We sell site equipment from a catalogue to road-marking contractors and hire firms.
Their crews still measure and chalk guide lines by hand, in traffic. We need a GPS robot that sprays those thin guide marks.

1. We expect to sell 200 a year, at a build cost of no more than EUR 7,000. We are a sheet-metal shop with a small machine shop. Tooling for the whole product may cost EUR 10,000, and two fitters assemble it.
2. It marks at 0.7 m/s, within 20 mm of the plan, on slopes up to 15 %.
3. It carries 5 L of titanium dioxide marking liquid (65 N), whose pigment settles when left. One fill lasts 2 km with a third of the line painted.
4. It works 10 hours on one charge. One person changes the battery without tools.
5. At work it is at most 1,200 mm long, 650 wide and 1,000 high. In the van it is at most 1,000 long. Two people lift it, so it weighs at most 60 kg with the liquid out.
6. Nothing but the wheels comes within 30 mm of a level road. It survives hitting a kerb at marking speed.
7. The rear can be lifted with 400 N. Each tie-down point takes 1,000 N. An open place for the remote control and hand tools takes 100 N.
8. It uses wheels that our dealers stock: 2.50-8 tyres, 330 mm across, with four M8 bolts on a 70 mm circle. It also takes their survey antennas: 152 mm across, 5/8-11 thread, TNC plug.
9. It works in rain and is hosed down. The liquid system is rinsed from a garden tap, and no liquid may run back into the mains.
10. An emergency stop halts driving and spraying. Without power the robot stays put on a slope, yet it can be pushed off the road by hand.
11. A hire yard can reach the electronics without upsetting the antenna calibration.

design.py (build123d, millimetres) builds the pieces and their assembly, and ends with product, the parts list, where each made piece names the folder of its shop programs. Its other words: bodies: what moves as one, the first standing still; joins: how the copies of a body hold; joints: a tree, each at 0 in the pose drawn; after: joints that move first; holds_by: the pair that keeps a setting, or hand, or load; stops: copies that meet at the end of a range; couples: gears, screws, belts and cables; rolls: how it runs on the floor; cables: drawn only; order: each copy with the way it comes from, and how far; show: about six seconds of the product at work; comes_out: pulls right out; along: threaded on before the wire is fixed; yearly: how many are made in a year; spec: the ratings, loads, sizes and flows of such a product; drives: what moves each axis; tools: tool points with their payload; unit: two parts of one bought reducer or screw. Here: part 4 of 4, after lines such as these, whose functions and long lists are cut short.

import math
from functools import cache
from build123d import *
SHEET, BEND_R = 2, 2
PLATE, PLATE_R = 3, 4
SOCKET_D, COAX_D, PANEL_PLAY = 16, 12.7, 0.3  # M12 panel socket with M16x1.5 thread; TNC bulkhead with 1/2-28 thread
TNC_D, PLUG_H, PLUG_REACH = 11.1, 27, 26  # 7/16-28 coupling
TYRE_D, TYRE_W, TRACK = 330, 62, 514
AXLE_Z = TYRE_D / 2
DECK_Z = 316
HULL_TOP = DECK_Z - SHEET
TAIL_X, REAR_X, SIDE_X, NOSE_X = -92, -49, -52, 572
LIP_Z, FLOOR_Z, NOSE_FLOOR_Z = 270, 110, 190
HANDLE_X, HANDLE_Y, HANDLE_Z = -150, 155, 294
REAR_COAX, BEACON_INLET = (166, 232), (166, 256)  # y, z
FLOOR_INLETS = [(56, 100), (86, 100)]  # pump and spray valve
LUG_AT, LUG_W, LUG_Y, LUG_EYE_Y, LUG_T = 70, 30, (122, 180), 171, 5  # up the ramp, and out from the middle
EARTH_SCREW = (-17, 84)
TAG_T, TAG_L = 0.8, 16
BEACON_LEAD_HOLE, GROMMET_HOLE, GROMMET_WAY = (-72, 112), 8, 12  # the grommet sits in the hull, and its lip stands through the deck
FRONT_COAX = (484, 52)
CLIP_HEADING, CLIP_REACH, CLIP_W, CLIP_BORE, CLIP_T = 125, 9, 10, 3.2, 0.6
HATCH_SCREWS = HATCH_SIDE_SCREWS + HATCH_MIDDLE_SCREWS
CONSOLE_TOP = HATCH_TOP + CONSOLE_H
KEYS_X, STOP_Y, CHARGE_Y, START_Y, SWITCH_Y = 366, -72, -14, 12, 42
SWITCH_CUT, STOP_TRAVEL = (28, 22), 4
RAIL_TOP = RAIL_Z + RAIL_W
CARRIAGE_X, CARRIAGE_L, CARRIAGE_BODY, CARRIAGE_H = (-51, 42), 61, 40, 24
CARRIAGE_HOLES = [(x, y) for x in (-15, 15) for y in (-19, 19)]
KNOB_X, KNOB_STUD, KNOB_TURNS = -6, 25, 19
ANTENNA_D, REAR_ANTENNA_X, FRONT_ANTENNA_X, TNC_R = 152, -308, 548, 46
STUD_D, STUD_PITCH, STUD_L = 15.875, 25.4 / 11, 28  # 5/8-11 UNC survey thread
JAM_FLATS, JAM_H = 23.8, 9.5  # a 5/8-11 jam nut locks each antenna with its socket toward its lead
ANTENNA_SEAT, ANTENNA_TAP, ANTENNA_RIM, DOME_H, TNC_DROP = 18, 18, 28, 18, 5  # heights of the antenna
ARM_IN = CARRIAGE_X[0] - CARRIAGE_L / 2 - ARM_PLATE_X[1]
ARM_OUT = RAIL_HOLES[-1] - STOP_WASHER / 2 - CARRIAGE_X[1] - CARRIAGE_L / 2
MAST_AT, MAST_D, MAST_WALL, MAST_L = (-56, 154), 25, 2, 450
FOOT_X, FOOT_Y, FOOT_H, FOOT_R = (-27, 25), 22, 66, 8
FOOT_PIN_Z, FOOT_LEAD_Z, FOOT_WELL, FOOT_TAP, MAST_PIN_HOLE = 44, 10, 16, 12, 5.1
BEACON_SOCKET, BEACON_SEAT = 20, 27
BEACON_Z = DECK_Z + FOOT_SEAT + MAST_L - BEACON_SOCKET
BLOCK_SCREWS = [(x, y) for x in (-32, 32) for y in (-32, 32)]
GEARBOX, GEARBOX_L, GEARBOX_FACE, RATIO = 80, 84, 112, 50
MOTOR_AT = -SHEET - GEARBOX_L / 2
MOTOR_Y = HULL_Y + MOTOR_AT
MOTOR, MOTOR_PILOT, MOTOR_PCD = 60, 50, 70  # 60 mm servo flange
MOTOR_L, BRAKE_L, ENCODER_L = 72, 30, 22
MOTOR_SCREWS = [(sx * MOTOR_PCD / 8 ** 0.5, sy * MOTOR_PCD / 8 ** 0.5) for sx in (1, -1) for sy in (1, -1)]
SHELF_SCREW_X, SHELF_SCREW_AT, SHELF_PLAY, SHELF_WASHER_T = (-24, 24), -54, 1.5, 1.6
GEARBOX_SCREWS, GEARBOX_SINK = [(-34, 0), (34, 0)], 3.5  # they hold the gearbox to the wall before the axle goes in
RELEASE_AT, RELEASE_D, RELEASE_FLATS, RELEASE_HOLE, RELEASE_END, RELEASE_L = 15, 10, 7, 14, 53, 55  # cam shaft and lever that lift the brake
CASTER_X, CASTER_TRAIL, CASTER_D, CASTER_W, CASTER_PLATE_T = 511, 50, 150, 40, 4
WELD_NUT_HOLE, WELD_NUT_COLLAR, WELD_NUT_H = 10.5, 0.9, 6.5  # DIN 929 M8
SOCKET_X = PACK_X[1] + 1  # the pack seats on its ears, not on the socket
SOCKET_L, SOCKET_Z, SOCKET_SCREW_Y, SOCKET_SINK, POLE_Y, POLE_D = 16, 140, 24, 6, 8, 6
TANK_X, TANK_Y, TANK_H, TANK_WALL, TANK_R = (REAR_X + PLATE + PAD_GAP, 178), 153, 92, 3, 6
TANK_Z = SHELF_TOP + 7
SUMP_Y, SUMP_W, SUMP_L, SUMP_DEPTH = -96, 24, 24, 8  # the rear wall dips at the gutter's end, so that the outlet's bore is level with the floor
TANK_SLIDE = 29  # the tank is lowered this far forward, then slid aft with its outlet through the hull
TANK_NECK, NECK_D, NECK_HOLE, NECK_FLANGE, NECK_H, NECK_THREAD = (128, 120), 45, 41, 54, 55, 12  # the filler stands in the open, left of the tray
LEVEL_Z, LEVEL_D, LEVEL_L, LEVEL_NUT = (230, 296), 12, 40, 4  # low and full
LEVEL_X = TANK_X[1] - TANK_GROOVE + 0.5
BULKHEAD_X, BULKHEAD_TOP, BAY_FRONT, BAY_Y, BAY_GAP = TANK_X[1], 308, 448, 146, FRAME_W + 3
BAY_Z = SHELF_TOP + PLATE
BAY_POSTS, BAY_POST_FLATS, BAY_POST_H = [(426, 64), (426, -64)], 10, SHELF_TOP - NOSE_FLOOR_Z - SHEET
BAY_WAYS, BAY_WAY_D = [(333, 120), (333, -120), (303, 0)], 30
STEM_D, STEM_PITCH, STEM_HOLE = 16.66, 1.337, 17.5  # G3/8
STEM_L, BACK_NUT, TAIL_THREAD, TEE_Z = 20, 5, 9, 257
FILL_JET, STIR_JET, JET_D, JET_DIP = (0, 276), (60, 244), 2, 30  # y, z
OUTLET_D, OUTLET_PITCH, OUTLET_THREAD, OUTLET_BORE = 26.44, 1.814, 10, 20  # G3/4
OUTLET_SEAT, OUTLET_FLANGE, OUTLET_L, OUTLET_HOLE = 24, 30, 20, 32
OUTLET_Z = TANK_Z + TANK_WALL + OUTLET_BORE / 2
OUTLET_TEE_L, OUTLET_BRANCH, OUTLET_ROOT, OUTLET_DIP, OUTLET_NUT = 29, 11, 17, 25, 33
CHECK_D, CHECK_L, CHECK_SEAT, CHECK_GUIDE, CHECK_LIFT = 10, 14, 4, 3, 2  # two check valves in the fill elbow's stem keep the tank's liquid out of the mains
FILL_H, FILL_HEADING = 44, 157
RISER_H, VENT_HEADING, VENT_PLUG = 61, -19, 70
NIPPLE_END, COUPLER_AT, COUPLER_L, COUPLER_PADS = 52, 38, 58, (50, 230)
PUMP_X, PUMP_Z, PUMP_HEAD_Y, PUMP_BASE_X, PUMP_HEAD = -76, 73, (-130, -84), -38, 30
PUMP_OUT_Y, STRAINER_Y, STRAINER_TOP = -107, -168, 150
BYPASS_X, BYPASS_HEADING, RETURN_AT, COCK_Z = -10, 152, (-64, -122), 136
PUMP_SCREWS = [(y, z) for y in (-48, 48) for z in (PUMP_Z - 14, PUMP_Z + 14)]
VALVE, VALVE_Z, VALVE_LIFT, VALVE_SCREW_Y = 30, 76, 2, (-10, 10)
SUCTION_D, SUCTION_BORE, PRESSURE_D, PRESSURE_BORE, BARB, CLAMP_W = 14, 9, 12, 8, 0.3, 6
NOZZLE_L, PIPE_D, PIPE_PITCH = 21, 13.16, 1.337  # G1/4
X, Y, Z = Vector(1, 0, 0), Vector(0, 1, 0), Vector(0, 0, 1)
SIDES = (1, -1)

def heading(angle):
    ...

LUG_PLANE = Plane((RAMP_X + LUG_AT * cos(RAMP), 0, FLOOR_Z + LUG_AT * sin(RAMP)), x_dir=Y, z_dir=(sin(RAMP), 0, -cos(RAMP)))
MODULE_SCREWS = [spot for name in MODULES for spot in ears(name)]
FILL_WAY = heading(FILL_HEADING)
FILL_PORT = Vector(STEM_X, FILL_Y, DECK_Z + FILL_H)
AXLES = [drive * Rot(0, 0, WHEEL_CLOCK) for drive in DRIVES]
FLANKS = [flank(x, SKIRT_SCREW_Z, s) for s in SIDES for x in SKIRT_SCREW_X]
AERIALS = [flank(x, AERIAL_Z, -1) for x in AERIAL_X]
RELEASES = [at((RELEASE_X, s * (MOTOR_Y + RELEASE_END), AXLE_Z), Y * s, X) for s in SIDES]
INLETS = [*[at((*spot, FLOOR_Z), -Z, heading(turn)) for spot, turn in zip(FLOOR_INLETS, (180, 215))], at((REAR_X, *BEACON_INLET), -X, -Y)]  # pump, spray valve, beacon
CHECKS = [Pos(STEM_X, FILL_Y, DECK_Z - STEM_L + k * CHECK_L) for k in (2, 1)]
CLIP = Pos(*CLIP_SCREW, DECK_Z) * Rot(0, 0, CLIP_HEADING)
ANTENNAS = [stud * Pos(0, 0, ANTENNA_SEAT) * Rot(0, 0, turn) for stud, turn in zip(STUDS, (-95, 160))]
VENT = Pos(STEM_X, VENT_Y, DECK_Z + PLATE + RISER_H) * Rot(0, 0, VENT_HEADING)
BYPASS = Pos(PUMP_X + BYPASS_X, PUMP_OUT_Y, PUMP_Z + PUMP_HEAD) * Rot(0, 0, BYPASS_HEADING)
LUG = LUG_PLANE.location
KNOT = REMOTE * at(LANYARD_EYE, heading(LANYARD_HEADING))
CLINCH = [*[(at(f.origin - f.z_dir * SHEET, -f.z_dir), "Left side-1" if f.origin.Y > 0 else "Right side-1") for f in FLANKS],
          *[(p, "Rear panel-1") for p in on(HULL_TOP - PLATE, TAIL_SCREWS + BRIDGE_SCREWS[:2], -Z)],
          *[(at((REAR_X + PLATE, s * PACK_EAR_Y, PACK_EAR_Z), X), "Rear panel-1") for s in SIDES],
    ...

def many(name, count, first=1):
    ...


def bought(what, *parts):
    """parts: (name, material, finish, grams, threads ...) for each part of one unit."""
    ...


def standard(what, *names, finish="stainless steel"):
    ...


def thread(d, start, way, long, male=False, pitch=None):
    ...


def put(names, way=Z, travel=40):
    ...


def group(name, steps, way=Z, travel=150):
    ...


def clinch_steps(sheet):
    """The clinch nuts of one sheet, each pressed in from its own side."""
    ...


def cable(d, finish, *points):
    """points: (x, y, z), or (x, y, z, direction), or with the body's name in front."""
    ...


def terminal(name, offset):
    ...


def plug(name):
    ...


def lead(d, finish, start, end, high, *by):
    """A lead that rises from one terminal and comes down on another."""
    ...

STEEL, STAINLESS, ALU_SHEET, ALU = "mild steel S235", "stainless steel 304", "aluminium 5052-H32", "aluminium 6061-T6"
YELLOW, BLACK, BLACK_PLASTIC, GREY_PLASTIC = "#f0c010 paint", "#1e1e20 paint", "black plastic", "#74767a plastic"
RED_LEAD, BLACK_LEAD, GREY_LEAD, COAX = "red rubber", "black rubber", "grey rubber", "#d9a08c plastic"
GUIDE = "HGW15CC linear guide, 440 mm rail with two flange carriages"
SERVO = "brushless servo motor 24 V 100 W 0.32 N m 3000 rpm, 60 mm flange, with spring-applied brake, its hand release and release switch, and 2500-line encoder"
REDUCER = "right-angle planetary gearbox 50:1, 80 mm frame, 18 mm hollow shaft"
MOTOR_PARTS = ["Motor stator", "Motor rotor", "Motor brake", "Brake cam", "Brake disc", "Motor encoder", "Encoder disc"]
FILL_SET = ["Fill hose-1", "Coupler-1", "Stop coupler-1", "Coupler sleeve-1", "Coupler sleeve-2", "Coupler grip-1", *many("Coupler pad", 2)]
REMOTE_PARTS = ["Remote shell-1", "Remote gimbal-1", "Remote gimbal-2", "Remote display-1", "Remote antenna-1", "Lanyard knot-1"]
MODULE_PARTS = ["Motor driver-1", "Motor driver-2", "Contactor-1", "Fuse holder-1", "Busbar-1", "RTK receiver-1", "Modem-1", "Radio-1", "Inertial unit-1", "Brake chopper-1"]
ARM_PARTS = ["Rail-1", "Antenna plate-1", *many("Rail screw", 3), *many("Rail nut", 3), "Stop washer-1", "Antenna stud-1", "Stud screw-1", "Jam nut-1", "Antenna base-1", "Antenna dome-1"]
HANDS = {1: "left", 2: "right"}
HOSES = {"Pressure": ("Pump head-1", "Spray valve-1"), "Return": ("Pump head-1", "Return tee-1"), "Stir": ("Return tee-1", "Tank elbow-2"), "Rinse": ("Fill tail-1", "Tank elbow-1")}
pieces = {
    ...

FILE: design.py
    **standard("ISO4762 M6x35", "Housing screw"), **standard("ISO4762 M6x12", "Stud screw"), **standard("ISO7380 M6x14", "Cross member screw"),
    **standard("ISO4762 M5x16", "Motor screw", "Toe screw", "Socket screw"), **standard("ISO4762 M5x14", "Heel screw"),
    **standard("ISO4762 M5x10", "Skirt screw", "Earth screw", "Front carriage screw", "Bracket screw", "Riser screw", "Clip screw"), **standard("ISO4762 M5x8", "Stand screw"),
    **standard("ISO7380 M5x10", "Gearbox screw", "Carrier screw", "Pump screw", "Tail screw", "Rear carriage screw", "Flange screw", "Bridge screw", "Hatch screw", "Tray screw"),
    **standard("ISO7380 M5x8", "Standoff screw", "Plate screw"), **standard("ISO7380 M5x45", "Mast screw"), **standard("ISO4026 M6x8", "Mast grub"),
    **standard("ISO4762 M4x10", "Valve screw", "Console screw", "Module screw", "Lever screw"), **standard("ISO4762 M3x8", "Board screw"),
    **standard("ISO7380 M4x22", "Rail screw"), **standard("ISO7380 M5x50", "Beacon screw"), **standard("ISO7089 M5", "Stand washer", "Mast washer", "Carriage washer"),
    **standard("STANDOFF M5x6", "Frame standoff", "Hatch standoff", finish="zinc steel"), **standard("STANDOFF M3x10", "Board standoff", finish="zinc steel"),
    **standard("STANDOFF M4x22", "Console standoff", finish="zinc steel"),
    **bought("hexagon weld nut DIN 929 M8", ("Caster nut", STEEL, BLACK, 6, thread(8, (0, 0, -WELD_NUT_COLLAR), Z, WELD_NUT_COLLAR + WELD_NUT_H))),
    **bought("hexagon spacer M5 x 16, 10 across flats, tapped through", ("Plate standoff", STAINLESS, "stainless steel", 8, thread(5, (0, 0, 0), Z, BAY_POST_H))),
    **bought("M12 panel socket, 4 poles 4 A, IP67, with flying leads",
             ("Lead socket", "brass C360", "nickel", 14, thread(SOCKET_D, (0, 0, 0), -Z, 10, True, 1.5), thread(12, (0, 0, 12), -Z, 9, pitch=1))),
    **bought("panel nut M16x1.5", ("Lead nut", "brass C360", "nickel", 3, thread(SOCKET_D, (0, 0, 0), Z, 3, pitch=1.5))),
    **bought("angled M12 plug, 4 poles 4 A, IP67", ("Lead plug", "TPU", BLACK_PLASTIC, 14, thread(12, (0, 0, 12), -Z, 8, True, 1))),
    **bought("sealed TNC bulkhead socket with SMA pigtail",
             ("Coax socket", "brass C360", "nickel", 14, thread(COAX_D, (0, 0, -SHEET), Z, 8, True, 0.907), thread(TNC_D, (0, 0, 6), Z, 9, True, 0.907))),
    **bought("panel nut 1/2-28", ("Coax nut", "brass C360", "nickel", 2, thread(COAX_D, (0, 0, 0), Z, 3, pitch=0.907))),
    **bought("TNC plug", ("Coax plug", "brass C360", "nickel", 12, thread(TNC_D, (0, 0, 7), Z, 8, pitch=0.907))),
    **bought("knurled thumb screw DIN 464 M5x12 with nylon locking patch", ("Thumb screw", STAINLESS, "stainless steel", 15, thread(5, (0, 0, 0), -Z, 12, True))),
    **bought("wedge-lock washer pair M8, 8.7 x 16.6 x 2.5", ("Lock washer", "stainless steel 316", "stainless steel", 2.2)),
    **bought("bonded sealing washer M5, 5.7 x 10 x 1", ("Hatch washer", STAINLESS, "stainless steel", 0.3)),
    **bought("hexagon jam nut 5/8-11 UNC, ASME B18.2.2", ("Jam nut", STAINLESS, "stainless steel", 22, thread(STUD_D, (0, 0, 0), Z, JAM_H, pitch=STUD_PITCH))),
    **bought("P-clip 3.2 mm for an M5 screw", ("Coax clip", STAINLESS, "stainless steel", 1.5)),
    **bought("top-hat grommet for a 12 mm stem in a 16 mm port", ("Port seal", "rubber EPDM", "black rubber", 1.2)),
    **bought("self-adhesive sponge washer 21 x 33 x 6", ("Port ring", "foam", "black rubber", 0.5)),
    **bought("sleeved grommet for a 45 mm pipe in a 56 mm hole", ("Neck boot", "rubber EPDM", "black rubber", 12)),
    **bought("rubber grommet, 26 mm bore, for a 32 mm hole in a 3 mm wall", ("Outlet grommet", "rubber EPDM", "black rubber", 2)),
    **{name: {"bought": "heavy washer DIN 7349 4.3", "material": STAINLESS, "finish": "stainless steel", "grams": 1.2} for name in ("Stop washer", "Lever washer")},
    **bought("rubber grommet for a 10 mm shaft in a 14 mm hole", ("Cam grommet", "rubber EPDM", "black rubber", 0.8)),
    **bought("duckbill drain grommet for a 12 mm hole", ("Drain grommet", "rubber EPDM", "black rubber", 0.7)),
    **bought("rubber grommet, 4 mm bore, for an 8 mm hole in a 3 mm wall, with a 1 mm lower lip", ("Grommet", "rubber EPDM", "black rubber", 0.4)),
    **bought("rubber grommet, 25 mm bore, for a 30 mm hole in a 3 mm wall", ("Plate grommet", "rubber EPDM", "black rubber", 2)),
    **{f"{line} clamp": {"bought": f"open-band ear hose clamp {d} mm", "material": STAINLESS, "finish": "stainless steel", "grams": 1.5, "flexible": True}
       for line, d in (("Suction", SUCTION_D), ("Pressure", PRESSURE_D))},
    **bought("parallel key DIN 6885 A 6x6x20", ("Key", "steel C45", "steel", 5)),
    **bought("circlip DIN 472 47x1.75", ("Circlip", "spring steel", "blackened steel", 7)),
    **bought("radial lip seal 28x40x7 NBR", ("Lip seal", "rubber NBR", "black rubber", 8)),
    **bought("wheel with cast alloy rim 8 inch, 4 x M8 on 70, and pneumatic tyre 2.50-8", ("Rim", "aluminium A356", "#18181a paint", 1000), ("Tyre", "rubber NR", "#2a2a2e rubber", 1100)),
    **bought("swivel caster 150 x 40, plate 100 x 85, double ball race", ("Caster plate", STEEL, "zinc steel", 480), ("Caster fork", STEEL, "zinc steel", 620), ("Caster wheel", "rubber NR", "black rubber", 600)),

    **bought(REDUCER, ("Gearbox case", ALU, "aluminium", 1500, *[thread(6, (x, y, -SHEET), -Z, 15) for x, y in BLOCK_SCREWS],
                       *[thread(5, (x, y, -SHEET), -Z, 12) for x, y in GEARBOX_SCREWS],
                       *[thread(6, (x, s * GEARBOX / 2, SHELF_SCREW_AT), Y * -s, 12) for x in SHELF_SCREW_X for s in SIDES],
                       *[thread(5, (GEARBOX_FACE, y, MOTOR_AT + z), -X, 12) for y, z in MOTOR_SCREWS]),
             ("Gearbox output", "alloy steel 42CrMo4", "steel", 380), ("Gearbox input", "alloy steel 42CrMo4", "steel", 200)),
    **bought(SERVO, ("Motor stator", ALU, BLACK, 640), ("Motor rotor", "steel C45", "steel", 300), ("Motor brake", STEEL, "zinc steel", 300), ("Brake disc", STEEL, "steel", 30),
             ("Brake cam", "stainless steel 420", "stainless steel", 25, thread(4, (RELEASE_END, 0, RELEASE_AT), -X, 12)),
             ("Motor encoder", "PA6-GF30", BLACK_PLASTIC, 50), ("Encoder disc", "glass", "clear", 5)),
    **bought("LiFePO4 battery pack 25.6 V 30 Ah with protection board and thermistor", ("Battery", "ABS V0", "#44962e plastic", 6100)),
    **bought("blind-mate battery socket, 2 floating poles 50 A", ("Battery socket", "PA6-GF30 V0", BLACK_PLASTIC, 30), ("Socket pin", "brass C360", "brass", 8)),
    **bought("servo motor driver 24 V 15 A, CAN, with brake output, safe-torque-off input and plug-in terminals", ("Motor driver", ALU, BLACK, 230)),
    **bought("brake chopper for a 24 V bus, clamps at 30 V, with 5 ohm resistor, 50 W steady", ("Brake chopper", ALU, "aluminium", 90)),
    **bought("capacitive level sensor M12x1, 10 to 36 V, NPN", ("Level sensor", "brass C360", "nickel", 22, thread(LEVEL_D, (0, 0, 0), Z, LEVEL_L - 6, True, 1))),
    **bought("thin nut M12x1", ("Sensor nut", "brass C360", "nickel", 4, thread(LEVEL_D, (0, 0, 0), Z, LEVEL_NUT, pitch=1))),
    **bought("DC contactor 50 A, coil 24 V 2 W", ("Contactor", "PBT-GF30 V0", BLACK_PLASTIC, 130)),
    **bought("four-way blade fuse holder with fuses of 30 A, 7.5 A, 5 A and 2 A", ("Fuse holder", "PBT-GF30 V0", BLACK_PLASTIC, 68)),
    **bought("negative busbar terminal block 60 A", ("Busbar", "brass C260", "brass", 45)),
    **bought("dual-antenna RTK GNSS receiver module 5 V 2 W", ("RTK receiver", ALU, "aluminium", 90)),
    **bought("4G modem module with Bluetooth 5 V 2 W", ("Modem", ALU, "#2a4f9a paint", 90)),
    **bought("2.4 GHz remote-control receiver 5 V 0.3 W", ("Radio", "ABS", BLACK_PLASTIC, 12)),
    **bought("inertial measurement unit 5 V 0.3 W", ("Inertial unit", ALU, "#c05020 paint", 30)),
    **bought("SMA bulkhead socket 1/4-36", ("Aerial socket", "brass C360", "nickel", 4, thread(6.35, (0, 0, -SHEET), Z, SHEET + 8, True, 0.706))),
    **bought("SMA nut 1/4-36", ("Aerial nut", "brass C360", "nickel", 0.4, thread(6.35, (0, 0, 0), Z, 2, pitch=0.706))),
    **bought("hinged 2.4 GHz stub antenna, SMA", ("Radio aerial", "TPU", BLACK_PLASTIC, 12, thread(6.35, (0, 0, 0), Z, 7, pitch=0.706))),
    **bought("hinged 4G blade antenna, SMA", ("Modem aerial", "TPU", BLACK_PLASTIC, 24, thread(6.35, (0, 0, 0), Z, 7, pitch=0.706))),
    **bought("spin-weld filler neck 45 mm", ("Tank neck", "HDPE", BLACK_PLASTIC, 29, thread(NECK_D, (0, 0, NECK_H), -Z, NECK_THREAD + 4, True, 3))),
    **bought("vented screw cap 45 mm", ("Tank cap", "PP", BLACK_PLASTIC, 16, thread(NECK_D, (0, 0, 0), -Z, NECK_THREAD, pitch=3))),
    **bought("stem elbow 12 mm x 8 mm barb with 2 mm jet", ("Tank elbow", "acetal (POM)", BLACK_PLASTIC, 7)),
    **bought("spin-weld nipple G3/4", ("Outlet nipple", "HDPE", "white plastic", 5, thread(OUTLET_D, (0, 0, OUTLET_L), -Z, OUTLET_THREAD + 3, True, OUTLET_PITCH))),
    **bought("tee G3/4 with swivel nut, flat seal and 9 mm barb", ("Outlet tee", "PP", "#d9d4c8 plastic", 12, thread(OUTLET_D, (0, 0, 0), -Z, OUTLET_THREAD, pitch=OUTLET_PITCH),
                                                                  thread(OUTLET_D, (0, 0, OUTLET_TEE_L), -Z, OUTLET_THREAD + 1, True, OUTLET_PITCH))),
    **bought("knurled cap G3/4 with flat seal", ("Drain cap", "PP", "#d9d4c8 plastic", 5, thread(OUTLET_D, (0, 0, 0), -Z, OUTLET_THREAD - 1, pitch=OUTLET_PITCH))),
    **bought("spring-loaded check valve cartridge 10 mm, EN 13959", ("Check valve", "acetal (POM)", "white plastic", 0.7), ("Check poppet", "acetal (POM)", "white plastic", 0.2)),
    **bought("back nut G3/8", ("Back nut", "PA6", BLACK_PLASTIC, 1.5, thread(STEM_D, (0, 0, 0), Z, BACK_NUT, pitch=STEM_PITCH))),
    **bought("hose elbow 8 mm with swivel nut G3/8 and flat seal", ("Fill tail", "PP", BLACK_PLASTIC, 8, thread(STEM_D, (0, 0, 0), -Z, TAIL_THREAD, pitch=STEM_PITCH))),
    **bought("hose tee 8 mm with swivel nut G3/8 and flat seal", ("Return tee", "PP", BLACK_PLASTIC, 11, thread(STEM_D, (0, 0, 0), -Z, TAIL_THREAD, pitch=STEM_PITCH))),
    **bought("diaphragm pump 24 V 30 W, 1 L/min, with bypass set to 2 bar and return port",
             ("Pump motor", STEEL, "#1f4390 paint", 620, *[thread(5, (PUMP_BASE_X - PUMP_X, PUMP_Z - z, y), -X, 11) for y, z in PUMP_SCREWS]),
             ("Pump head", "PP", BLACK_PLASTIC, 170, thread(PIPE_D, (0, 0, PUMP_HEAD_Y[0]), Z, 11, pitch=PIPE_PITCH)), ("Bypass lever", "PP", "#c9c9c2 plastic", 3)),
    **bought("line strainer 100 mesh, G1/4, with shut-off cock",
             ("Strainer", "PP", BLACK_PLASTIC, 55, thread(PIPE_D, (0, PUMP_HEAD_Y[0] - STRAINER_Y, 0), Y, 9, True, PIPE_PITCH), thread(PIPE_D, (0, 0, -20), Z, 7, pitch=PIPE_PITCH)),
             ("Strainer cock", "acetal (POM)", BLACK_PLASTIC, 5)),
    **bought("knurled plug G1/4 with seal", ("Drain plug", "PP", BLACK_PLASTIC, 2, thread(PIPE_D, (0, 0, 0), Z, 6, True, PIPE_PITCH))),
    **bought("silicone hose 9 x 14", ("Suction hose", "silicone", "#d5d8c8 rubber", 20)),
    **bought("silicone hose 8 x 12, braided", ("Pressure hose", "silicone", "#d5d8c8 rubber", 10)),
    **{f"{line} hose": {"bought": f"braided hose 8 x 12, {long} mm long", "material": "rubber EPDM", "finish": "black rubber", "grams": grams}
       for line, long, grams in (("Return", 155, 11), ("Stir", 200, 14), ("Rinse", 96, 7))},
    **bought("solenoid valve 24 V 5 W, normally closed, G1/4",
             ("Spray valve", "stainless steel 316", "stainless steel", 260, thread(PIPE_D, (0, 0, -VALVE / 2), Z, 8.5, pitch=PIPE_PITCH), *[thread(4, (VALVE / 2, y, 0), -X, 9) for y in VALVE_SCREW_Y]),
             ("Valve plunger", "stainless steel 430", "stainless steel", 10)),
    **bought("solid-stream nozzle 0.5 mm with ceramic orifice, G1/4", ("Nozzle", "stainless steel 316", "stainless steel", 24, thread(PIPE_D, (0, 0, 0), Z, 7, True, PIPE_PITCH))),
    **bought("strainer elbow G3/8 with a seat for 10 mm check valve cartridges", ("Fill elbow", "PP", "#e6e4dc plastic", 45, thread(STEM_D, (0, 0, 0), -Z, STEM_L, True, STEM_PITCH), thread(STEM_D, (22, 0, FILL_H), -X, 11, pitch=STEM_PITCH))),
    **bought("garden tap nipple G3/8", ("Tap nipple", "ABS", GREY_PLASTIC, 12, thread(STEM_D, (0, 0, 22), -Z, 9, True, STEM_PITCH))),
    **bought("garden hose set 1/2 inch with a quick coupler and a water-stop coupler", ("Fill hose", "rubber EPDM", "#b8604a rubber", 85), ("Coupler", "ABS", GREY_PLASTIC, 25),
             ("Stop coupler", "ABS", "#8c8e92 plastic", 55), ("Coupler sleeve", "ABS", "#d5502c plastic", 8), ("Coupler grip", "TPE", "#38383c rubber", 2),
             ("Coupler pad", "TPE", "#8c8e92 rubber", 0.3)),
    **bought("riser elbow G3/8", ("Vent riser", "PP", BLACK_PLASTIC, 42, thread(STEM_D, (0, 0, 0), -Z, STEM_L + PLATE, True, STEM_PITCH), thread(STEM_D, (20, 0, RISER_H), X, 10, True, STEM_PITCH))),
    **bought("plug valve G3/8 with lever", ("Vent valve", "PP", "#dcdad6 plastic", 22, thread(STEM_D, (20, 0, 0), X, 12, pitch=STEM_PITCH)), ("Vent lever", "acetal (POM)", "#c02a18 plastic", 5)),
    **bought(GUIDE, ("Rail", "bearing steel 100Cr6", "steel", 630),
             ("Carriage", "bearing steel 100Cr6", "steel", 160, *[thread(5, (x, y, CARRIAGE_H), -Z, 10) for x, y in CARRIAGE_HOLES]), ("Carriage end", "acetal (POM)", "#a8321e plastic", 5)),
    **bought("star knob 34 with stud M8x25", ("Star knob", "PA6-GF30", "#1c2438 plastic", 24, thread(8, (0, 0, 0), Z, KNOB_STUD, True))),
    **bought("GNSS survey antenna 152 mm, 5/8-11, TNC", ("Antenna base", "ASA", "#8e9094 plastic", 330, thread(STUD_D, (0, 0, 0), Z, ANTENNA_TAP, pitch=STUD_PITCH)), ("Antenna dome", "ASA", "#e4e4e8 plastic", 70)),
    **bought("LED beacon 24 V 3 W, 70 mm, amber, pole mount, with screw terminals", ("Beacon base", "PC", "#2a2a2e plastic", 80, thread(5, (0, -MAST_D / 2, BEACON_SOCKET / 2), -Y, MAST_D / 2)),
             ("Beacon lens", "PC", "#e0600c plastic", 50), ("Beacon lamp", "PC", "white plastic", 25), ("Beacon cap", "PC", "#34363c plastic", 35)),
    **bought("emergency stop button 22 mm, latching, two normally closed contacts, 10 A, IP65", ("Stop switch", "PA6 V0", BLACK_PLASTIC, 30, thread(22, (0, 0, 0), -Z, 12, True, 1)), ("Stop mushroom", "PA6 V0", "#c8403a plastic", 8)),
    **bought("panel nut M22x1", ("Stop nut", "PA6", BLACK_PLASTIC, 2, thread(22, (0, 0, 0), Z, 5, pitch=1))),
    **bought("push button 16 mm, 24 V 2 A, IP65", ("Start button", STAINLESS, "stainless steel", 14, thread(16, (0, 0, 0), -Z, 12, True, 1))),
    **bought("charge socket GX16 with cap, 2 poles 7 A", ("Charge socket", "zinc", BLACK_PLASTIC, 14, thread(16, (0, 0, 0), -Z, 12, True, 1))),
    **bought("panel nut M16x1", ("Panel nut", "brass C360", "nickel", 3, thread(16, (0, 0, 0), Z, 3, pitch=1))),
    **bought("sealed rocker switch 24 V 30 A, snap-in", ("Main switch", "PA6 V0", BLACK_PLASTIC, 18)),
    **bought("toothed ring terminal M5 for 1.5 mm2", ("Earth tag", "copper", "tin", 1)),
    **{name: {"bought": f"self-gripping edge trim for 3 mm sheet, {long} mm long", "material": "rubber EPDM", "finish": "#85858a rubber", "grams": grams}
       for name, long, grams in (("Edge trim", 1120, 17), ("Corner trim", 190, 3))},
    **bought("two-stick remote control 2.4 GHz with its own cells", ("Remote shell", "ABS", "#a4a6aa plastic", 270), ("Remote gimbal", "ABS", "#2c2c30 plastic", 25),
             ("Remote display", "glass", "#4c5c54 plastic", 5), ("Remote antenna", "ABS", "#dededc plastic", 10), ("Lanyard knot", "PA6", BLACK_PLASTIC, 8)),
}


def drive_steps(k, s):
    """Motor on gearbox, both into the hull and screwed to its side, then the axle in its housing from outside."""
    out, rings = Y * s, lambda n: [f"Bearing outer ring-{n}", f"Bearing inner ring-{n}"]
    key_way = Plane(AXLES[k - 1]).x_dir
    gearmotor = [{"put": [f"Gearbox {part}-{k}" for part in ("case", "output", "input")]}, put([f"{part}-{k}" for part in MOTOR_PARTS], X), put(many("Motor screw", 4, 4 * k - 3), X, 20)]
    return [{"group": f"{HANDS[k]} gearmotor", "steps": gearmotor},
            {"put": [f"@{HANDS[k]} gearmotor"], "path": [[0, -15 * s, 0], [0, 0, 60], [8, -15 * s, 0], [0, 0, 160]]}, put(many("Gearbox screw", 2, 2 * k - 1), out, 15),
            put(f"Cam grommet-{k}", out, 20), put(f"Release lever-{k}", out, 15), put(f"Lever washer-{k}", out, 15), put(f"Lever screw-{k}", out, 15),
            *group(f"{HANDS[k]} axle", [{"put": [f"Bearing housing-{k}"]}, put(rings(2 * k), -out, 60),
                                        *group(f"{HANDS[k]} shaft", [{"put": [f"Axle-{k}"]}, put(rings(2 * k - 1), out, 80), put(f"Bearing spacer-{k}", out, 70)], -out, 90),
                                        put(f"Circlip-{k}", -out, 70), put(f"Key-{2 * k - 1}", key_way, 15), put(f"Lip seal-{k}", out)], out, 80),
            put(many("Housing screw", 4, 4 * k - 3), out, 45), put(f"Key-{2 * k}", key_way, 4), put(f"Wheel hub-{k}", out), put(f"Hub washer-{k}", out),
            put(f"Lock washer-{5 * k}", out), put(f"Hub bolt-{k}", out)]


def sheet_group(name, way):
    return group(name.lower(), [{"put": [name + "-1"]}, *clinch_steps(name + "-1")], way, 60)


def wheel_steps(k, s):
    return [put([f"Rim-{k}", f"Tyre-{k}"], Y * s, 80), put(many("Lock washer", 4, 5 * k - 4), Y * s), put(many("Wheel bolt", 4, 4 * k - 3), Y * s)]


def antenna_steps(k):
    return [put(f"Antenna stud-{k}"), put(f"Stud screw-{k}", -Z, 15), put(f"Jam nut-{k}"), put([f"Antenna base-{k}", f"Antenna dome-{k}"])]


OUTWARD = AERIALS[0].z_dir
# Screws without a lock washer or lock nut go in with medium thread-locker, which also seals their holes; pipe threads take PTFE tape.
# The hatch's screws have a nylon patch instead: the hatch lifts off with console, stand and tray, and the antenna arm stays as it was calibrated.
# Each GNSS antenna is turned until its socket faces its lead, and is locked there by its jam nut; the lead is plugged in last.
order = [
    {"put": ["Hull floor-1"]}, *clinch_steps("Hull floor-1"), put(many("Lug plate", 2), -LUG_PLANE.z_dir, 15), *group("caster doubler", [{"put": ["Caster doubler-1"]}, put(many("Caster nut", 4))], Z, 40),
    *sheet_group("Battery tray", Z), *sheet_group("Rear panel", -X), *sheet_group("Left side", Y), *sheet_group("Right side", -Y),
    *group("top frame", [{"put": ["Top frame-1"]}, put(many("Frame standoff", 4), -Z, 15)], Z, 40),
    put(many("Handle plate", 2), -X), put("Handle-1", -X), put(many("Lashing lug", 2), LUG_PLANE.z_dir, 15),
    put(many("Plate standoff", 2)), put(many("Standoff screw", 2), -Z, 15), put(many("Drain grommet", 2), -Z, 15),
    put(["Caster plate-1", "Caster fork-1", "Caster wheel-1"], -Z), put(many("Caster bolt", 4), -Z, 25),
    put(many("Lead socket", 2), -Z, 15), put(many("Lead nut", 2), Z, 15), put(["Battery socket-1", *many("Socket pin", 2)], -X, 30), put(many("Socket screw", 2), -X, 30),
    *drive_steps(1, 1), *drive_steps(2, -1),
    put("Lead socket-3", -X, 15), *[{"put": [name], "path": [[32, 0, 0], [0, -30, 0], [0, 0, 100]]} for name in ("Lead nut-3", "Coax socket-1")], put("Coax nut-1", -X, 20),
    *group("cross member", [{"put": ["Cross member-1"]}, *clinch_steps("Cross member-1"), put(many("Tank cradle", 2))]), put(many("Cross member washer", 4)), put(many("Cross member screw", 4)),
    put(many("Port ring", 2), X, 15), put("Outlet grommet-1", -X, 15),
    {"group": "tank", "steps": [{"put": ["Tank-1"]}, put("Tank neck-1"), put("Outlet nipple-1", -X)]}, {"put": ["@tank"], "path": [[TANK_SLIDE, 0, 0], [0, 0, 120]]},
    {"put": many("Port seal", 2), "path": [[-18, 0, 0], [0, 0, -20], [-40, 0, 0]]},
    *group("electronics", [{"put": ["Electronics plate-1"]}, *clinch_steps("Electronics plate-1"), put(many("Board standoff", 6), -Z, 15), put(many("Module nut", len(MODULE_SCREWS)), -Z, 8),
                           put(many("Plate grommet", 3), Z, 12), put(MODULE_PARTS), put(many("Module screw", len(MODULE_SCREWS))), put("Controller board-1"), put(many("Board screw", 6)),
                           put(many("Level sensor", 2), -X, 45), {"put": ["Sensor nut-2", "Sensor nut-4"], "path": [[33, 0, 0], [0, 0, 30]]}, put(["Sensor nut-1", "Sensor nut-3"], -X, 15)]), put(many("Plate screw", 4)),
    {"put": many("Aerial socket", 2), "path": [list(OUTWARD * -35), [0, 0, 60]]},
    put(many("Aerial nut", 2), OUTWARD, 15), put("Modem aerial-1", OUTWARD, 15), put("Radio aerial-1", OUTWARD, 15),
    put("Grommet-1", Z, 12), put("Deck gasket-1"),
    *group("deck", [{"put": ["Deck-1"]}, put("Kerb-1"), *clinch_steps("Deck-1"), put(many("Hatch standoff", len(HATCH_SCREWS)), -Z, 15),
                    put(many("Tank pad", 2), -Z), put("Coax socket-2", -Z), put("Coax nut-2"),
                    put("Earth screw-1"), put("Earth tag-1", -Z), put("Earth nut-1", -Z)], Z, 60),
    put(many("Skirt screw", 3), FLANKS[0].z_dir, 15), put(many("Skirt screw", 3, 4), OUTWARD, 15), put(many("Tail screw", 2)), put("Neck boot-1", Z, 60), put("Tank cap-1"),
    put("Mast foot-1"), put(many("Toe screw", 2)), put(many("Heel screw", 2), -Z, 100),
    put("Riser foot-1"), put("Riser screw-1"), put("Vent riser-1"),
    *group("fill elbow", [{"put": ["Fill elbow-1"]}, *[put([f"Check valve-{k}", f"Check poppet-{k}"], -Z) for k in (1, 2)]], Z, 40),
    {"put": many("Back nut", 2), "path": [[0, 0, -45], [-60, 0, 0]]}, {"put": ["Fill tail-1"], "path": [[0, 0, -12], [-8, 0, 0], [0, 0, -30], [-60, 0, 0]]}, put("Return tee-1", -Z),
    {"put": ["Tank elbow-1"], "path": [[-18, 0, 0], [0, 0, -20], [-40, 0, 0]]}, put("Tank elbow-2", -X, 25), put("Outlet tee-1", -X, 25), put("Drain cap-1", -X, 25),
    # The hoses are bent by hand and pushed onto their barbs
    *group("spray unit", [{"put": ["Spray carrier-1"]}, put(["Pump motor-1", "Pump head-1", "Bypass lever-1"], -X), put(many("Pump screw", 4), X, 15),
                          put(["Strainer-1", "Strainer cock-1"], -Y), put("Drain plug-1", -Z),
                          put(["Spray valve-1", "Valve plunger-1"], -Z), put(many("Valve washer", 2), X), put(many("Valve screw", 2), X), put("Nozzle-1", -Z),
                          {"put": ["Pressure hose-1"], "in_place": "threaded"}, {"put": many("Pressure clamp", 2), "in_place": "opened"}], -Z, 60), put(many("Carrier screw", 4), -Z, 15),
    *[{"put": [f"{line} hose-1"], "in_place": "threaded"} for line in ("Rinse", "Stir", "Suction", "Return")],
    {"put": [*many("Suction clamp", 2), *many("Pressure clamp", 6, 3)], "in_place": "opened"},
    put(many("Lead plug", 2), -Z, 15), put(["Lead plug-3", "Coax plug-1"], -X, 10), put("Coax plug-2", Z, 15),
    *group("arm", [{"put": ["Arm bridge-1"]}, *clinch_steps("Arm bridge-1"), put(["Rail-1", *many("Carriage", 2), *many("Carriage end", 4)], -Z), put(many("Carriage washer", 4)),
                   put(many("Rear carriage screw", 4)), put(many("Front carriage screw", 4)), put("Knob flange-1"), put(many("Flange screw", 2)), put("Star knob-1"),
                   put("Antenna plate-1"), put(many("Rail screw", 2)), put(many("Rail nut", 2), -Z), put("Rail screw-3", -Z), put("Stop washer-1"), put("Rail nut-3"), *antenna_steps(1)], Z, 60),
    put(many("Bridge screw", 4)),
    put("Coax clip-1"), put("Clip screw-1"),
    *group("front antenna", [{"put": ["Antenna bracket-1"]}, *antenna_steps(2)[:3]]), put(many("Bracket screw", 4)), antenna_steps(2)[3],
    put("Tap nipple-1", FILL_WAY, 20), {"put": FILL_SET, "path": [list(FILL_WAY * 16), [0, 0, 100]]}, put(["Vent valve-1", "Vent lever-1"], heading(VENT_HEADING), 15),
    *wheel_steps(1, 1), *wheel_steps(2, -1),
    put("Mast-1", Z, 60), put("Mast washer-1", -Y, 15), put("Mast screw-1", -Y, 50), put("Mast grub-1", Y, 15),
    put([f"Beacon {part}-1" for part in ("base", "lens", "lamp", "cap")]), put("Beacon screw-1", Y, 55),
    put("Hatch gasket-1", Z, 120),
    *group("hatch", [{"put": ["Hatch-1"]}, *clinch_steps("Hatch-1"), {"put": ["Edge trim-1", "Corner trim-1"], "in_place": "opened"}, put("Console gasket-1"),
                     *group("console", [{"put": ["Console-1"]}, put(many("Console standoff", 2)), put(["Stop switch-1", "Stop mushroom-1"], Z, 50), put("Stop nut-1", -Z, 50),
                                        put(["Start button-1", "Charge socket-1"]), put(many("Panel nut", 2), -Z), put("Main switch-1")], Z, 40),
                     put(many("Console screw", 2), -Z), *sheet_group("Tray stand", Z), put(many("Stand washer", 4)), put(many("Stand screw", 4)), put("Tray-1"), put(many("Tray screw", 4))], Z, 150),
    put(many("Hatch washer", len(HATCH_SCREWS)), Z, 100), put(many("Hatch screw", len(HATCH_SCREWS)), Z, 100),
    *group("battery", [{"put": ["Battery-1"]}, put("Battery gasket-1", X, 330)], -X, 330), put(many("Thumb screw", 2), -X, 15), put(REMOTE_PARTS, Z, 80),
]

# Supply rails
#   25.6 V: battery > 30 A fuse > main switch > contactor input > 5 A fuse > controller board; the charge socket reaches the battery through the 7.5 A fuse.
#   Minus: battery > busbar > drivers, board and charge socket; one lead bonds the deck to the busbar.
#   25.6 V, 22 A peak: contactor output > both motor drivers and the brake chopper, which burns braking energy above 30 V.
#     Each driver feeds its motor (5.5 A rated, 11 A peak), its brake (0.3 A) and its encoder (5 V), and reads the brake's release switch.
#   25.6 V, 1.6 A stop loop: board > stop button, first contact > board; it feeds contactor coil and precharge, and through blocking diodes pump and spray valve.
#   25.6 V, 20 mA: board > stop button, second contact > board > safe-torque-off of both drivers, in the CAN lead. Either contact stops the drives, and the brakes close.
#   Precharge: board (10 ohm) > 2 A fuse > contactor output; the same wire shows the board a welded contact. Every lead that only the 30 A fuse guards is 4 mm2 or more.
#   25.6 V: board > beacon (0.13 A) and both level sensors (10 mA each); the beacon flashes fast when the tank is full.
#   5 V, 1 A from the board: RTK receiver, modem, radio, inertial unit, each on a four-core serial lead.
#   CAN: board > right driver > left driver.   The start button goes to an input of the board.   Coax: both GNSS antennas, modem and radio aerials.
#   Pump, spray valve and beacon plug into M12 sockets in the hull, the GNSS antennas into TNC sockets; the beacon's lead is threaded up the mast by its bare end.
SOCKET_END = SOCKET_X + SOCKET_L + 5
WAY_X, WAY_Y = BAY_WAYS[0]
TNC = [(a * Pos(TNC_R, 0, -TNC_DROP)).position for a in ANTENNAS]
CLIP_EYE = (CLIP * Pos(CLIP_REACH, 0, CLIP_BORE / 2 + CLIP_T)).position
CLIP_WAY = Plane(CLIP).y_dir
KNOT_END = (KNOT * Pos(0, 0, 66)).position
MAST_X, MAST_Y = MAST_AT


def to_console(d, finish, start, x, y, deep):
    """A lead from a terminal on the plate to a part of the console, with a loop in the nose that lets the hatch be laid aside."""
    lane = y + 0.8 * x
    return cable(d, finish, (*start, Z), (min(start[0] + 70, 410), (start[1] + lane) / 2, 266, X), (454, lane, 250, X), (476, lane, 272, Z), (454, lane, 294, -X),
                 (KEYS_X + x + 28, lane, 294, -X), (KEYS_X + x, y, CONSOLE_TOP - deep, Z))


def through_way(s, dx, dy):
    return [(WAY_X + dx, s * (WAY_Y + dy), BAY_Z - 6, Z), (WAY_X + dx, s * (WAY_Y + dy), BAY_Z + 26, Z)]


def motor_cables(s, driver):
    """Phases, brake and encoder of one motor, through the way in the plate to its driver."""
    inner, end = s * (MOTOR_Y - MOTOR / 2), GEARBOX_FACE + MOTOR_L + BRAKE_L + ENCODER_L
    rise = lambda dx, dy, offset, high: [*through_way(s, dx, dy), ((WAY_X + dx + terminal(driver, offset)[0]) / 2, s * (WAY_Y + dy / 2 - 10), high), (*terminal(driver, offset), -Z)]
    return [cable(5.5, "orange rubber", (165, inner, AXLE_Z + 10, (X - Y * s).normalized()), (205, s * 92, AXLE_Z + 12, X), (290, s * 114, AXLE_Z + 12, X), *rise(-8, -1, 12, 266)),
            cable(3, BLACK_LEAD, (end - 34, s * (MOTOR_Y - 28), AXLE_Z, Y * -s), (end - 20, s * 98, AXLE_Z, X), (300, s * 118, AXLE_Z + 4, X), *rise(4, 3, 8, 280)),
            cable(4.5, GREY_LEAD, (end, s * MOTOR_Y, AXLE_Z, X), (295, s * 131, AXLE_Z + 8, X), *rise(-2, 9, 1, 287))]


def plug_end(k):
    """Where the lead leaves an M12 plug, and its direction."""
    return (*(INLETS[k] * Pos(PLUG_REACH, 0, PLUG_H)).position, Plane(INLETS[k]).x_dir)


def from_floor(k, name):
    """The flying leads of a socket in the floor, along the battery to the board."""
    x, y = FLOOR_INLETS[k]
    return cable(4, BLACK_LEAD, (x, y, FLOOR_Z + 10, Z), (x + 28, 92, 148 - 5 * k, X), (262, 92, 152 - 6 * k, X), (312, 104 + 3 * k, 176 - 6 * k), *through_way(1, 7 * k, 4 * k - 10),
                 (343 + 10 * k, 74, 262 + 6 * k, -Y), (*plug(name), -Z))


def duct(inlet, deep, end, *by):
    """From a socket in the rear wall along the tank to the electronics."""
    y, z = inlet
    return [(REAR_X + deep, y, z, X), (BULKHEAD_X + 20, y - 1, z + 12, X), *by, (*end, -Z)]


cables = [
    *[cable(5, colour, (SOCKET_END, s * POLE_Y, SOCKET_Z, X), (BAY_WAYS[2][0] + 5, s * 6, SOCKET_Z + 28, Z), (BAY_WAYS[2][0] + 5, s * 6, BAY_Z + 12, Z), (286, y, high), (*terminal(name, 20), -Z))
      for s, colour, name, y, high in ((1, RED_LEAD, "fuse holder", 30, 262), (-1, BLACK_LEAD, "busbar", 9, 250))],
    to_console(4.5, RED_LEAD, terminal("fuse holder", 11), -7, SWITCH_Y, 22), to_console(4.5, RED_LEAD, terminal("contactor", 15), 7, SWITCH_Y, 22),
    lead(3.5, RED_LEAD, terminal("contactor", -15), terminal("left driver", -36), 292), lead(3.5, RED_LEAD, terminal("contactor", -10), terminal("right driver", -36), 280),
    lead(3.5, BLACK_LEAD, terminal("busbar", -21), terminal("left driver", -26), 274), lead(3.5, BLACK_LEAD, terminal("busbar", -14), terminal("right driver", -26), 288),
    lead(3.5, RED_LEAD, terminal("contactor", 10), terminal("fuse holder", -13), 284), lead(2, RED_LEAD, terminal("fuse holder", -6), plug("supply"), 276),
    lead(2, BLACK_LEAD, terminal("busbar", 10), plug("supply"), 268),
    to_console(2.5, RED_LEAD, terminal("fuse holder", 3), -3, CHARGE_Y, 20), to_console(2.5, BLACK_LEAD, terminal("busbar", 2), 3, CHARGE_Y, 20),
    cable(2.5, "#8fae2a rubber", (EARTH_SCREW[0] + TAG_L, EARTH_SCREW[1], HULL_TOP - 2.4, X), (60, 84, 311, X), (184, 84, 311, X), (222, 50, 290), (*terminal("busbar", -6), -Z)),
    *[to_console(2, colour, plug("stop"), x, STOP_Y, 42) for x, colour in ((-6, RED_LEAD), (-2, "yellow rubber"), (2, RED_LEAD), (6, "orange rubber"))],
    lead(3.5, RED_LEAD, terminal("contactor", -6), terminal("fuse holder", -27), 276), lead(1.5, RED_LEAD, terminal("fuse holder", -20), plug("precharge"), 282),
    *[lead(3.5, colour, terminal("right driver", x), terminal("chopper", x - 42), 262) for x, colour in ((26, RED_LEAD), (32, BLACK_LEAD))],
    cable(3, GREY_LEAD, (LEVEL_X + LEVEL_L, 0, LEVEL_Z[0], X), (232, 3, 240), (262, 8, 262, X), (405, 14, 262, X), (*plug("level"), -Z)),
    cable(3, GREY_LEAD, (LEVEL_X + LEVEL_L, 0, LEVEL_Z[1], X), (250, 4, 306, X), (330, 16, 296), (*plug("full"), -Z)),
    *[to_console(1.5, GREY_LEAD, plug("start"), x, START_Y, 24) for x in (-3, 3)],
    *[lead(1.5, "blue rubber", plug("contactor"), terminal("contactor", x), 274) for x in (-2, 2)],
    lead(3.5, "green rubber", plug("CAN"), terminal("right driver", -6), 286), lead(3.5, "green rubber", terminal("right driver", -14), terminal("left driver", -10), 300),
    *[lead(3, GREY_LEAD, plug(name), terminal(name, -13), high) for name, high in (("receiver", 254), ("modem", 254), ("radio", 237))],
    lead(3, GREY_LEAD, plug("inertial unit"), terminal("inertial unit", 0), 270),
    *motor_cables(1, "left driver"), *motor_cables(-1, "right driver"),
    cable(4, BLACK_LEAD, plug_end(0), (-52, 100, PUMP_Z + 2, -X), (PUMP_X, 74, PUMP_Z, -Y)), from_floor(0, "pump"),
    cable(4, BLACK_LEAD, plug_end(1), (20, 72, VALVE_Z, -X), (0, VALVE / 2 + 36, VALVE_Z, -Y)), from_floor(1, "valve"),
    cable(3, "#6a2018 rubber", (MAST_X + 6, MAST_Y, BEACON_Z + 25, -Z), (MAST_X + 6, MAST_Y, DECK_Z + 120, -Z), (MAST_X + 6, MAST_Y, DECK_Z + FOOT_PIN_Z - 4, -Z), (MAST_X + 5, MAST_Y, DECK_Z + 24, -Z),
          (MAST_X - 9, MAST_Y, DECK_Z + FOOT_LEAD_Z, -X), (MAST_X + FOOT_X[0] - 1, MAST_Y, DECK_Z + FOOT_LEAD_Z, -X), (-97, 140, DECK_Z + 15, -Y), (-86, 118, DECK_Z + 19),
          (*BEACON_LEAD_HOLE, DECK_Z + 3, -Z), (*BEACON_LEAD_HOLE, DECK_Z - 30, -Z), (*plug_end(2)[:3], Y)),
    cable(3, "#6a2018 rubber", *duct(BEACON_INLET, 10, plug("beacon"), (290, 144, 288), (362, 84, 286))),
    cable(3, COAX, ("arm", *TNC[0], -Z), ("arm", -304, -52, 328), (-272, -58, 302), (-212, -66, 266), (-150, -66, 246), (-98, -40, 246), (-86, 60, 240, Y), (-96, 146, REAR_COAX[1], Y), (REAR_X + PLATE - SHEET - PLUG_H, *REAR_COAX, X)),
    cable(3, COAX, *duct(REAR_COAX, 17, terminal("receiver", 6), (310, 152, 262), (378, 122, 270))),
    # The front antenna's lead lies in a loop on the deck, which leaves both its plugs their travel
    cable(3, COAX, (*TNC[1], -Z), (502, 14, 350), (507, 2, 328), (511, -13, 319), (*(CLIP_EYE - CLIP_WAY * CLIP_W / 2), CLIP_WAY), (*(CLIP_EYE + CLIP_WAY * CLIP_W / 2), CLIP_WAY),
          (482, -31, 319), (475, -14, 321), (477, 14, 340), (482, 38, 364, Y), (*FRONT_COAX, DECK_Z + PLUG_H, -Z)),
    cable(3, COAX, (*FRONT_COAX, DECK_Z - 16, -Z), (478, 70, 274), (440, 94, 264), (*terminal("receiver", 20), -Z)),
    cable(3, COAX, (*(AERIALS[1].origin - OUTWARD * 12), -OUTWARD), (400, -114, 262), (*terminal("modem", 16), -Z)),
    cable(3, COAX, (*(AERIALS[0].origin - OUTWARD * 12), -OUTWARD), (400, -80, 280), (404, 30, 276), (*terminal("radio", 10), -Z)),
    # Lanyard of the remote, looped round the mast, and a tether from the mast to the handle
    cable(3.5, "#26262a rubber", tuple(KNOT_END), (42, 84, 461), (16, 90, 463), (-18, 122, 418), (MAST_X - 2, MAST_Y - 18, 389), (MAST_X - 18, MAST_Y, 386, Y), (MAST_X, MAST_Y + 18, 386, X),
          (MAST_X + 20, MAST_Y - 2, 392), (-12, 118, 424), (18, 85, 464), (44, 80, 462), tuple(KNOT_END)),
    *[cable(3.5, "#26262a rubber", (MAST_X + 4, MAST_Y - 15, 392), (-48 + k, 118, 378), (-72, 88 - k, 345), (-108, 60 - k, 326), (HANDLE_X + 2, 44 - k, HANDLE_Z + 10)) for k in (0, 7)],
]

product = {
    "name": "GPS road pre-marking robot",
    "yearly": 200,
    "pieces": pieces,
    "bodies": {
        "frame": ["Hull floor-1"],
        **{f"{hand} wheel": [*[f"{part}-{k}" for part in ("Rim", "Tyre", "Axle", "Wheel hub", "Hub washer", "Hub bolt", "Bearing spacer", "Gearbox output")],
                             *many("Key", 2, 2 * k - 1), *many("Bearing inner ring", 2, 2 * k - 1), *many("Lock washer", 5, 5 * k - 4), *many("Wheel bolt", 4, 4 * k - 3)] for k, hand in HANDS.items()},
        **{f"{hand} rotor": [f"{part}-{k}" for part in ("Motor rotor", "Brake disc", "Encoder disc", "Gearbox input")] for k, hand in HANDS.items()},
        "caster fork": ["Caster fork-1"], "caster wheel": ["Caster wheel-1"], "arm": ARM_PARTS, "knob": ["Star knob-1"], "vent lever": ["Vent lever-1"], "plunger": ["Valve plunger-1"],
        **{f"{hand} release": [f"{part}-{k}" for part in ("Brake cam", "Release lever", "Lever washer", "Lever screw")] for k, hand in HANDS.items()},
        "bypass lever": ["Bypass lever-1"], "strainer cock": ["Strainer cock-1"], "stop mushroom": ["Stop mushroom-1"],
        **{f"poppet {k}": [f"Check poppet-{k}"] for k in (1, 2)}},
    "joins": [
        # MIG: the hull is tacked at its tabs, then its corners and top frame are seal welded all round; fillets round doubler, tray, lugs, their inner plates and handle; projection-welded nuts
        *[[a, b, "weld"] for a in ("Left side-1", "Right side-1") for b in ("Hull floor-1", "Rear panel-1")],
        *[["Top frame-1", b, "weld"] for b in ("Left side-1", "Right side-1", "Rear panel-1", "Hull floor-1")],
        *[[f"Lashing lug-{k}", b, "weld"] for k, hand in HANDS.items() for b in ("Hull floor-1", f"{hand.capitalize()} side-1")],
        *[[f"Lug plate-{k}", "Hull floor-1", "weld"] for k in HANDS],
        *[[n, "Caster doubler-1", "weld"] for n in many("Caster nut", 4)],
        *[[a, "Hull floor-1", "weld"] for a in ("Rear panel-1", "Caster doubler-1", "Battery tray-1")], ["Handle-1", "Rear panel-1", "weld"],
        *[["Caster doubler-1", side, "weld"] for side in ("Left side-1", "Right side-1")],
        ["Kerb-1", "Deck-1", "weld"],  # TIG, fused all round along their flush inner edges
        *[[f"Handle plate-{k}", b, "weld"] for k, hand in HANDS.items() for b in ("Handle-1", "Rear panel-1", f"{hand.capitalize()} side-1")],
        # Clinch nuts and standoffs hold by the sheet that flows into their undercut
        *[[f"Clinch nut-{k + 1}", sheet, "press"] for k, (_, sheet) in enumerate(CLINCH)],
        *[[post, "Top frame-1", "press"] for post in many("Frame standoff", 4)], *[[post, "Electronics plate-1", "press"] for post in many("Board standoff", 6)],
        *[[post, "Deck-1", "press"] for post in many("Hatch standoff", len(HATCH_SCREWS))],
        *[[post, "Console-1", "press"] for post in many("Console standoff", 2)], *[[n, "Electronics plate-1", "press"] for n in many("Module nut", len(MODULE_SCREWS))],
        *[[f"Lip seal-{k}", f"Bearing housing-{k}", "press"] for k in HANDS], *[[f"Circlip-{k}", f"Bearing housing-{k}", "snap"] for k in HANDS],

        *[[f"Bearing outer ring-{n}", f"Bearing housing-{(n + 1) // 2}", "press"] for n in range(1, 5)], *[[f"Bearing inner ring-{n}", f"Axle-{(n + 1) // 2}", "press"] for n in range(1, 5)],
        *[[cradle, "Cross member-1", "press"] for cradle in many("Tank cradle", 2)], *[[valve, "Fill elbow-1", "press"] for valve in many("Check valve", 2)],
        # Self-adhesive
        *[[strip, "Deck-1", "glue"] for strip in (*many("Tank pad", 2), "Hatch gasket-1")],
        *[[washer, "Rear panel-1", "glue"] for washer in many("Port ring", 2)], ["Battery gasket-1", "Battery-1", "glue"],
        *[[fitting, "Tank-1", "weld"] for fitting in ("Tank neck-1", "Outlet nipple-1")],  # spin welded
        *[[f"Port seal-{k}", b, "press"] for k in (1, 2) for b in ("Tank-1", f"Tank elbow-{k}")],
        ["Neck boot-1", "Deck-1", "snap"], ["Neck boot-1", "Tank neck-1", "press"], ["Outlet grommet-1", "Rear panel-1", "snap"], ["Outlet grommet-1", "Outlet nipple-1", "press"],
        # The hoses are stretched over barbs, which are drawn as plain oversize stems
        ["Suction hose-1", "Outlet tee-1", "press"], ["Suction hose-1", "Strainer-1", "press"],
        *[[f"{line} hose-1", barb, "press"] for line, barbs in HOSES.items() for barb in barbs],
        ["Coupler-1", "Tap nipple-1", "press"],  # it latches by its own pawls, and seals on the nipple's O-ring
        ["Main switch-1", "Console-1", "snap"], ["Grommet-1", "Rear panel-1", "snap"], *[[g, "Electronics plate-1", "snap"] for g in many("Plate grommet", 3)],
        *[[g, "Hull floor-1", "snap"] for g in many("Drain grommet", 2)], *[[f"Cam grommet-{k}", f"{hand.capitalize()} side-1", "snap"] for k, hand in HANDS.items()],
        *[[trim, "Hatch-1", "clamp"] for trim in ("Edge trim-1", "Corner trim-1")], *[[clamp, "Suction hose-1", "clamp"] for clamp in many("Suction clamp", 2)],
        *[[clamp, f"{line} hose-1", "clamp"] for k, line in enumerate(HOSES) for clamp in many("Pressure clamp", 2, 2 * k + 1)],
        ["Remote shell-1", "Tray stand-1", "rests"]],
    "joints": [
        *[{"name": f"{hand} wheel", "type": "hinge", "on": "frame", "moves": f"{hand} wheel", "at": [0, s * TRACK / 2, AXLE_Z], "axis": [0, 1, 0]} for hand, s in zip(HANDS.values(), SIDES)],
        *[{"name": f"{hand} rotor", "type": "hinge", "on": "frame", "moves": f"{hand} rotor", "at": [GEARBOX_FACE, s * MOTOR_Y, AXLE_Z], "axis": [1, 0, 0]} for hand, s in zip(HANDS.values(), SIDES)],
        {"name": "caster swivel", "type": "hinge", "on": "frame", "moves": "caster fork", "at": [CASTER_X, 0, NOSE_FLOOR_Z], "axis": [0, 0, 1]},
        {"name": "caster wheel", "type": "hinge", "on": "caster fork", "moves": "caster wheel", "at": [CASTER_X - CASTER_TRAIL, 0, CASTER_D / 2], "axis": [0, 1, 0]},
        {"name": "arm lock", "type": "screw", "on": "frame", "moves": "knob", "at": [KNOB_X, 0, RAIL_TOP], "axis": [0, 0, 1], "pitch": 1.25, "range": [0, 360 * KNOB_TURNS], "comes_out": True},
        {"name": "antenna arm", "type": "slide", "on": "frame", "moves": "arm", "at": [0, 0, RAIL_TOP], "axis": [1, 0, 0], "range": [-ARM_OUT, ARM_IN],
         "after": {"arm lock": 360}, "holds_by": ["Star knob-1", "Rail-1"]},
        {"name": "vent", "type": "hinge", "on": "frame", "moves": "vent lever", "at": list((VENT * Pos(VENT_PLUG, 0, 0)).position), "axis": [0, 0, 1], "range": [0, 90],
         "holds_by": ["Vent lever-1", "Vent valve-1"]},
        {"name": "bypass", "type": "hinge", "on": "frame", "moves": "bypass lever", "at": list(BYPASS.position), "axis": [0, 0, 1], "range": [0, 45], "holds_by": ["Bypass lever-1", "Pump head-1"]},
        {"name": "strainer cock", "type": "hinge", "on": "frame", "moves": "strainer cock", "at": [PUMP_X, STRAINER_Y, COCK_Z], "axis": [1, 0, 0], "range": [0, 90],
         "holds_by": ["Strainer cock-1", "Strainer-1"]},
        *[{"name": f"{hand} brake release", "type": "hinge", "on": "frame", "moves": f"{hand} release", "at": list(RELEASES[k - 1].position), "axis": [0, -1, 0], "range": [0, 90],
           "holds_by": [f"Brake cam-{k}", f"Motor brake-{k}"]} for k, hand in HANDS.items()],
        {"name": "stop button", "type": "slide", "on": "frame", "moves": "stop mushroom", "at": [KEYS_X, STOP_Y, CONSOLE_TOP], "axis": [0, 0, 1], "range": [-STOP_TRAVEL, 0],
         "holds_by": ["Stop mushroom-1", "Stop switch-1"]},
        *[{"name": f"check valve {k}", "type": "slide", "on": "frame", "moves": f"poppet {k}", "at": list(place.position), "axis": [0, 0, -1], "range": [0, CHECK_LIFT],
           "holds_by": [f"Check poppet-{k}", f"Check valve-{k}"]} for k, place in enumerate(CHECKS, 1)],
        {"name": "spray valve", "type": "slide", "on": "frame", "moves": "plunger", "at": [0, 0, VALVE_Z], "axis": [0, 1, 0], "range": [0, VALVE_LIFT]}],
    "stops": [{"joint": "antenna arm", "at": ARM_IN, "between": ["Antenna plate-1", "Carriage end-2"]}, {"joint": "antenna arm", "at": -ARM_OUT, "between": ["Stop washer-1", "Carriage end-3"]},
              {"joint": "arm lock", "at": 0, "between": ["Star knob-1", "Rail-1"]},
              *[{"joint": "spray valve", "at": lift, "between": ["Valve plunger-1", "Spray valve-1"]} for lift in (0, VALVE_LIFT)],
              *[{"joint": f"check valve {k}", "at": lift, "between": [f"Check poppet-{k}", f"Check valve-{k}"]} for k in (1, 2) for lift in (0, CHECK_LIFT)],
              *[{"joint": "stop button", "at": end, "between": ["Stop mushroom-1", "Stop switch-1"]} for end in (-STOP_TRAVEL, 0)]],
    "couples": [{"follows": f"{hand} rotor", "drive": f"{hand} wheel", "ratio": RATIO * s, "between": [f"Gearbox input-{k}", f"Gearbox output-{k}"], "unit": True} for (k, hand), s in zip(HANDS.items(), SIDES)],
    "drives": [*[{"joint": f"{hand} wheel", "by": [f"Motor stator-{k}", f"Motor rotor-{k}"], "rated": 14, "peak": 28, "speed": 360, "brake": True} for k, hand in HANDS.items()],
               {"joint": "spray valve", "by": ["Spray valve-1", "Valve plunger-1"], "rated": 8, "peak": 8, "speed": 100}],
    "tools": [{"on": "Tank-1", "at": [sum(TANK_X) / 2, 0, TANK_Z + TANK_H / 2], "payload_kg": 6.5}],
    "rolls": {"along": [1, 0, 0], "wheels": [["left wheel", "Tyre-1"], ["right wheel", "Tyre-2"], ["caster wheel", "Caster wheel-1"]]},
    "cables": cables,
    "order": order,
    "show": [{"move": {"vent": 90, "arm lock": 360}, "seconds": 0.4}, {"move": {"antenna arm": 100}, "seconds": 0.7}, {"move": {"arm lock": 0}, "seconds": 0.4}, {"light": True, "seconds": 0.2},
             *[step for k in (0, 1) for step in ({"move": {"spray valve": VALVE_LIFT}, "seconds": 0.1}, {"move": {"roll": 700 * k + 450}, "seconds": 0.7, "steady": True},
                                                 {"move": {"spray valve": 0}, "seconds": 0.1}, {"move": {"roll": 700 * k + 700}, "seconds": 0.4, "steady": True})],
             {"move": {"caster swivel": 180, "roll": 1250}, "seconds": 0.7}, {"move": {"roll": 600}, "seconds": 1}],
    "spec": {"grams": 45000,
             "volts": 25.6, "watts": 70, "run_hours": 10,
             "loads": [{"on": "Tank-1", "newtons": 65, "way": [0, 0, -1]}, {"on": "Tray-1", "newtons": 100, "way": [0, 0, -1]}, {"on": "Handle-1", "newtons": 400, "way": [0, 0, 1]},
                       {"on": "Lashing lug-1", "newtons": 1000, "way": list(LUG_PLANE.z_dir), "at": list((LUG * Pos(LUG_EYE_Y + 6, 0, LUG_T / 2)).position)}],
             "mates": [["Antenna stud-1", "5/8-11"], ["Wheel hub-1", "PCD 70"]],
             # The marking liquid is titanium dioxide in water; the pump's spare 0.8 L/min returns through the lower jet and keeps it stirred
             "flows": [{"of": "water", "bar": 2, "in": [TANK_X[0] - OUTLET_L / 2, SUMP_Y, OUTLET_Z], "out": [0, 0, VALVE_Z - VALVE / 2 - NOZZLE_L + 6],
                        "open": {"spray valve": VALVE_LIFT}, "shut": {"spray valve": 0}, "bore": 0.5},
                       {"of": "water", "bar": 3, "in": list(FILL_PORT + FILL_WAY * COUPLER_AT), "out": [TANK_X[0], *FILL_JET],
                        "open": {f"check valve {k}": CHECK_LIFT for k in (1, 2)}, "shut": {f"check valve {k}": 0 for k in (1, 2)}, "bore": 1}]},
}
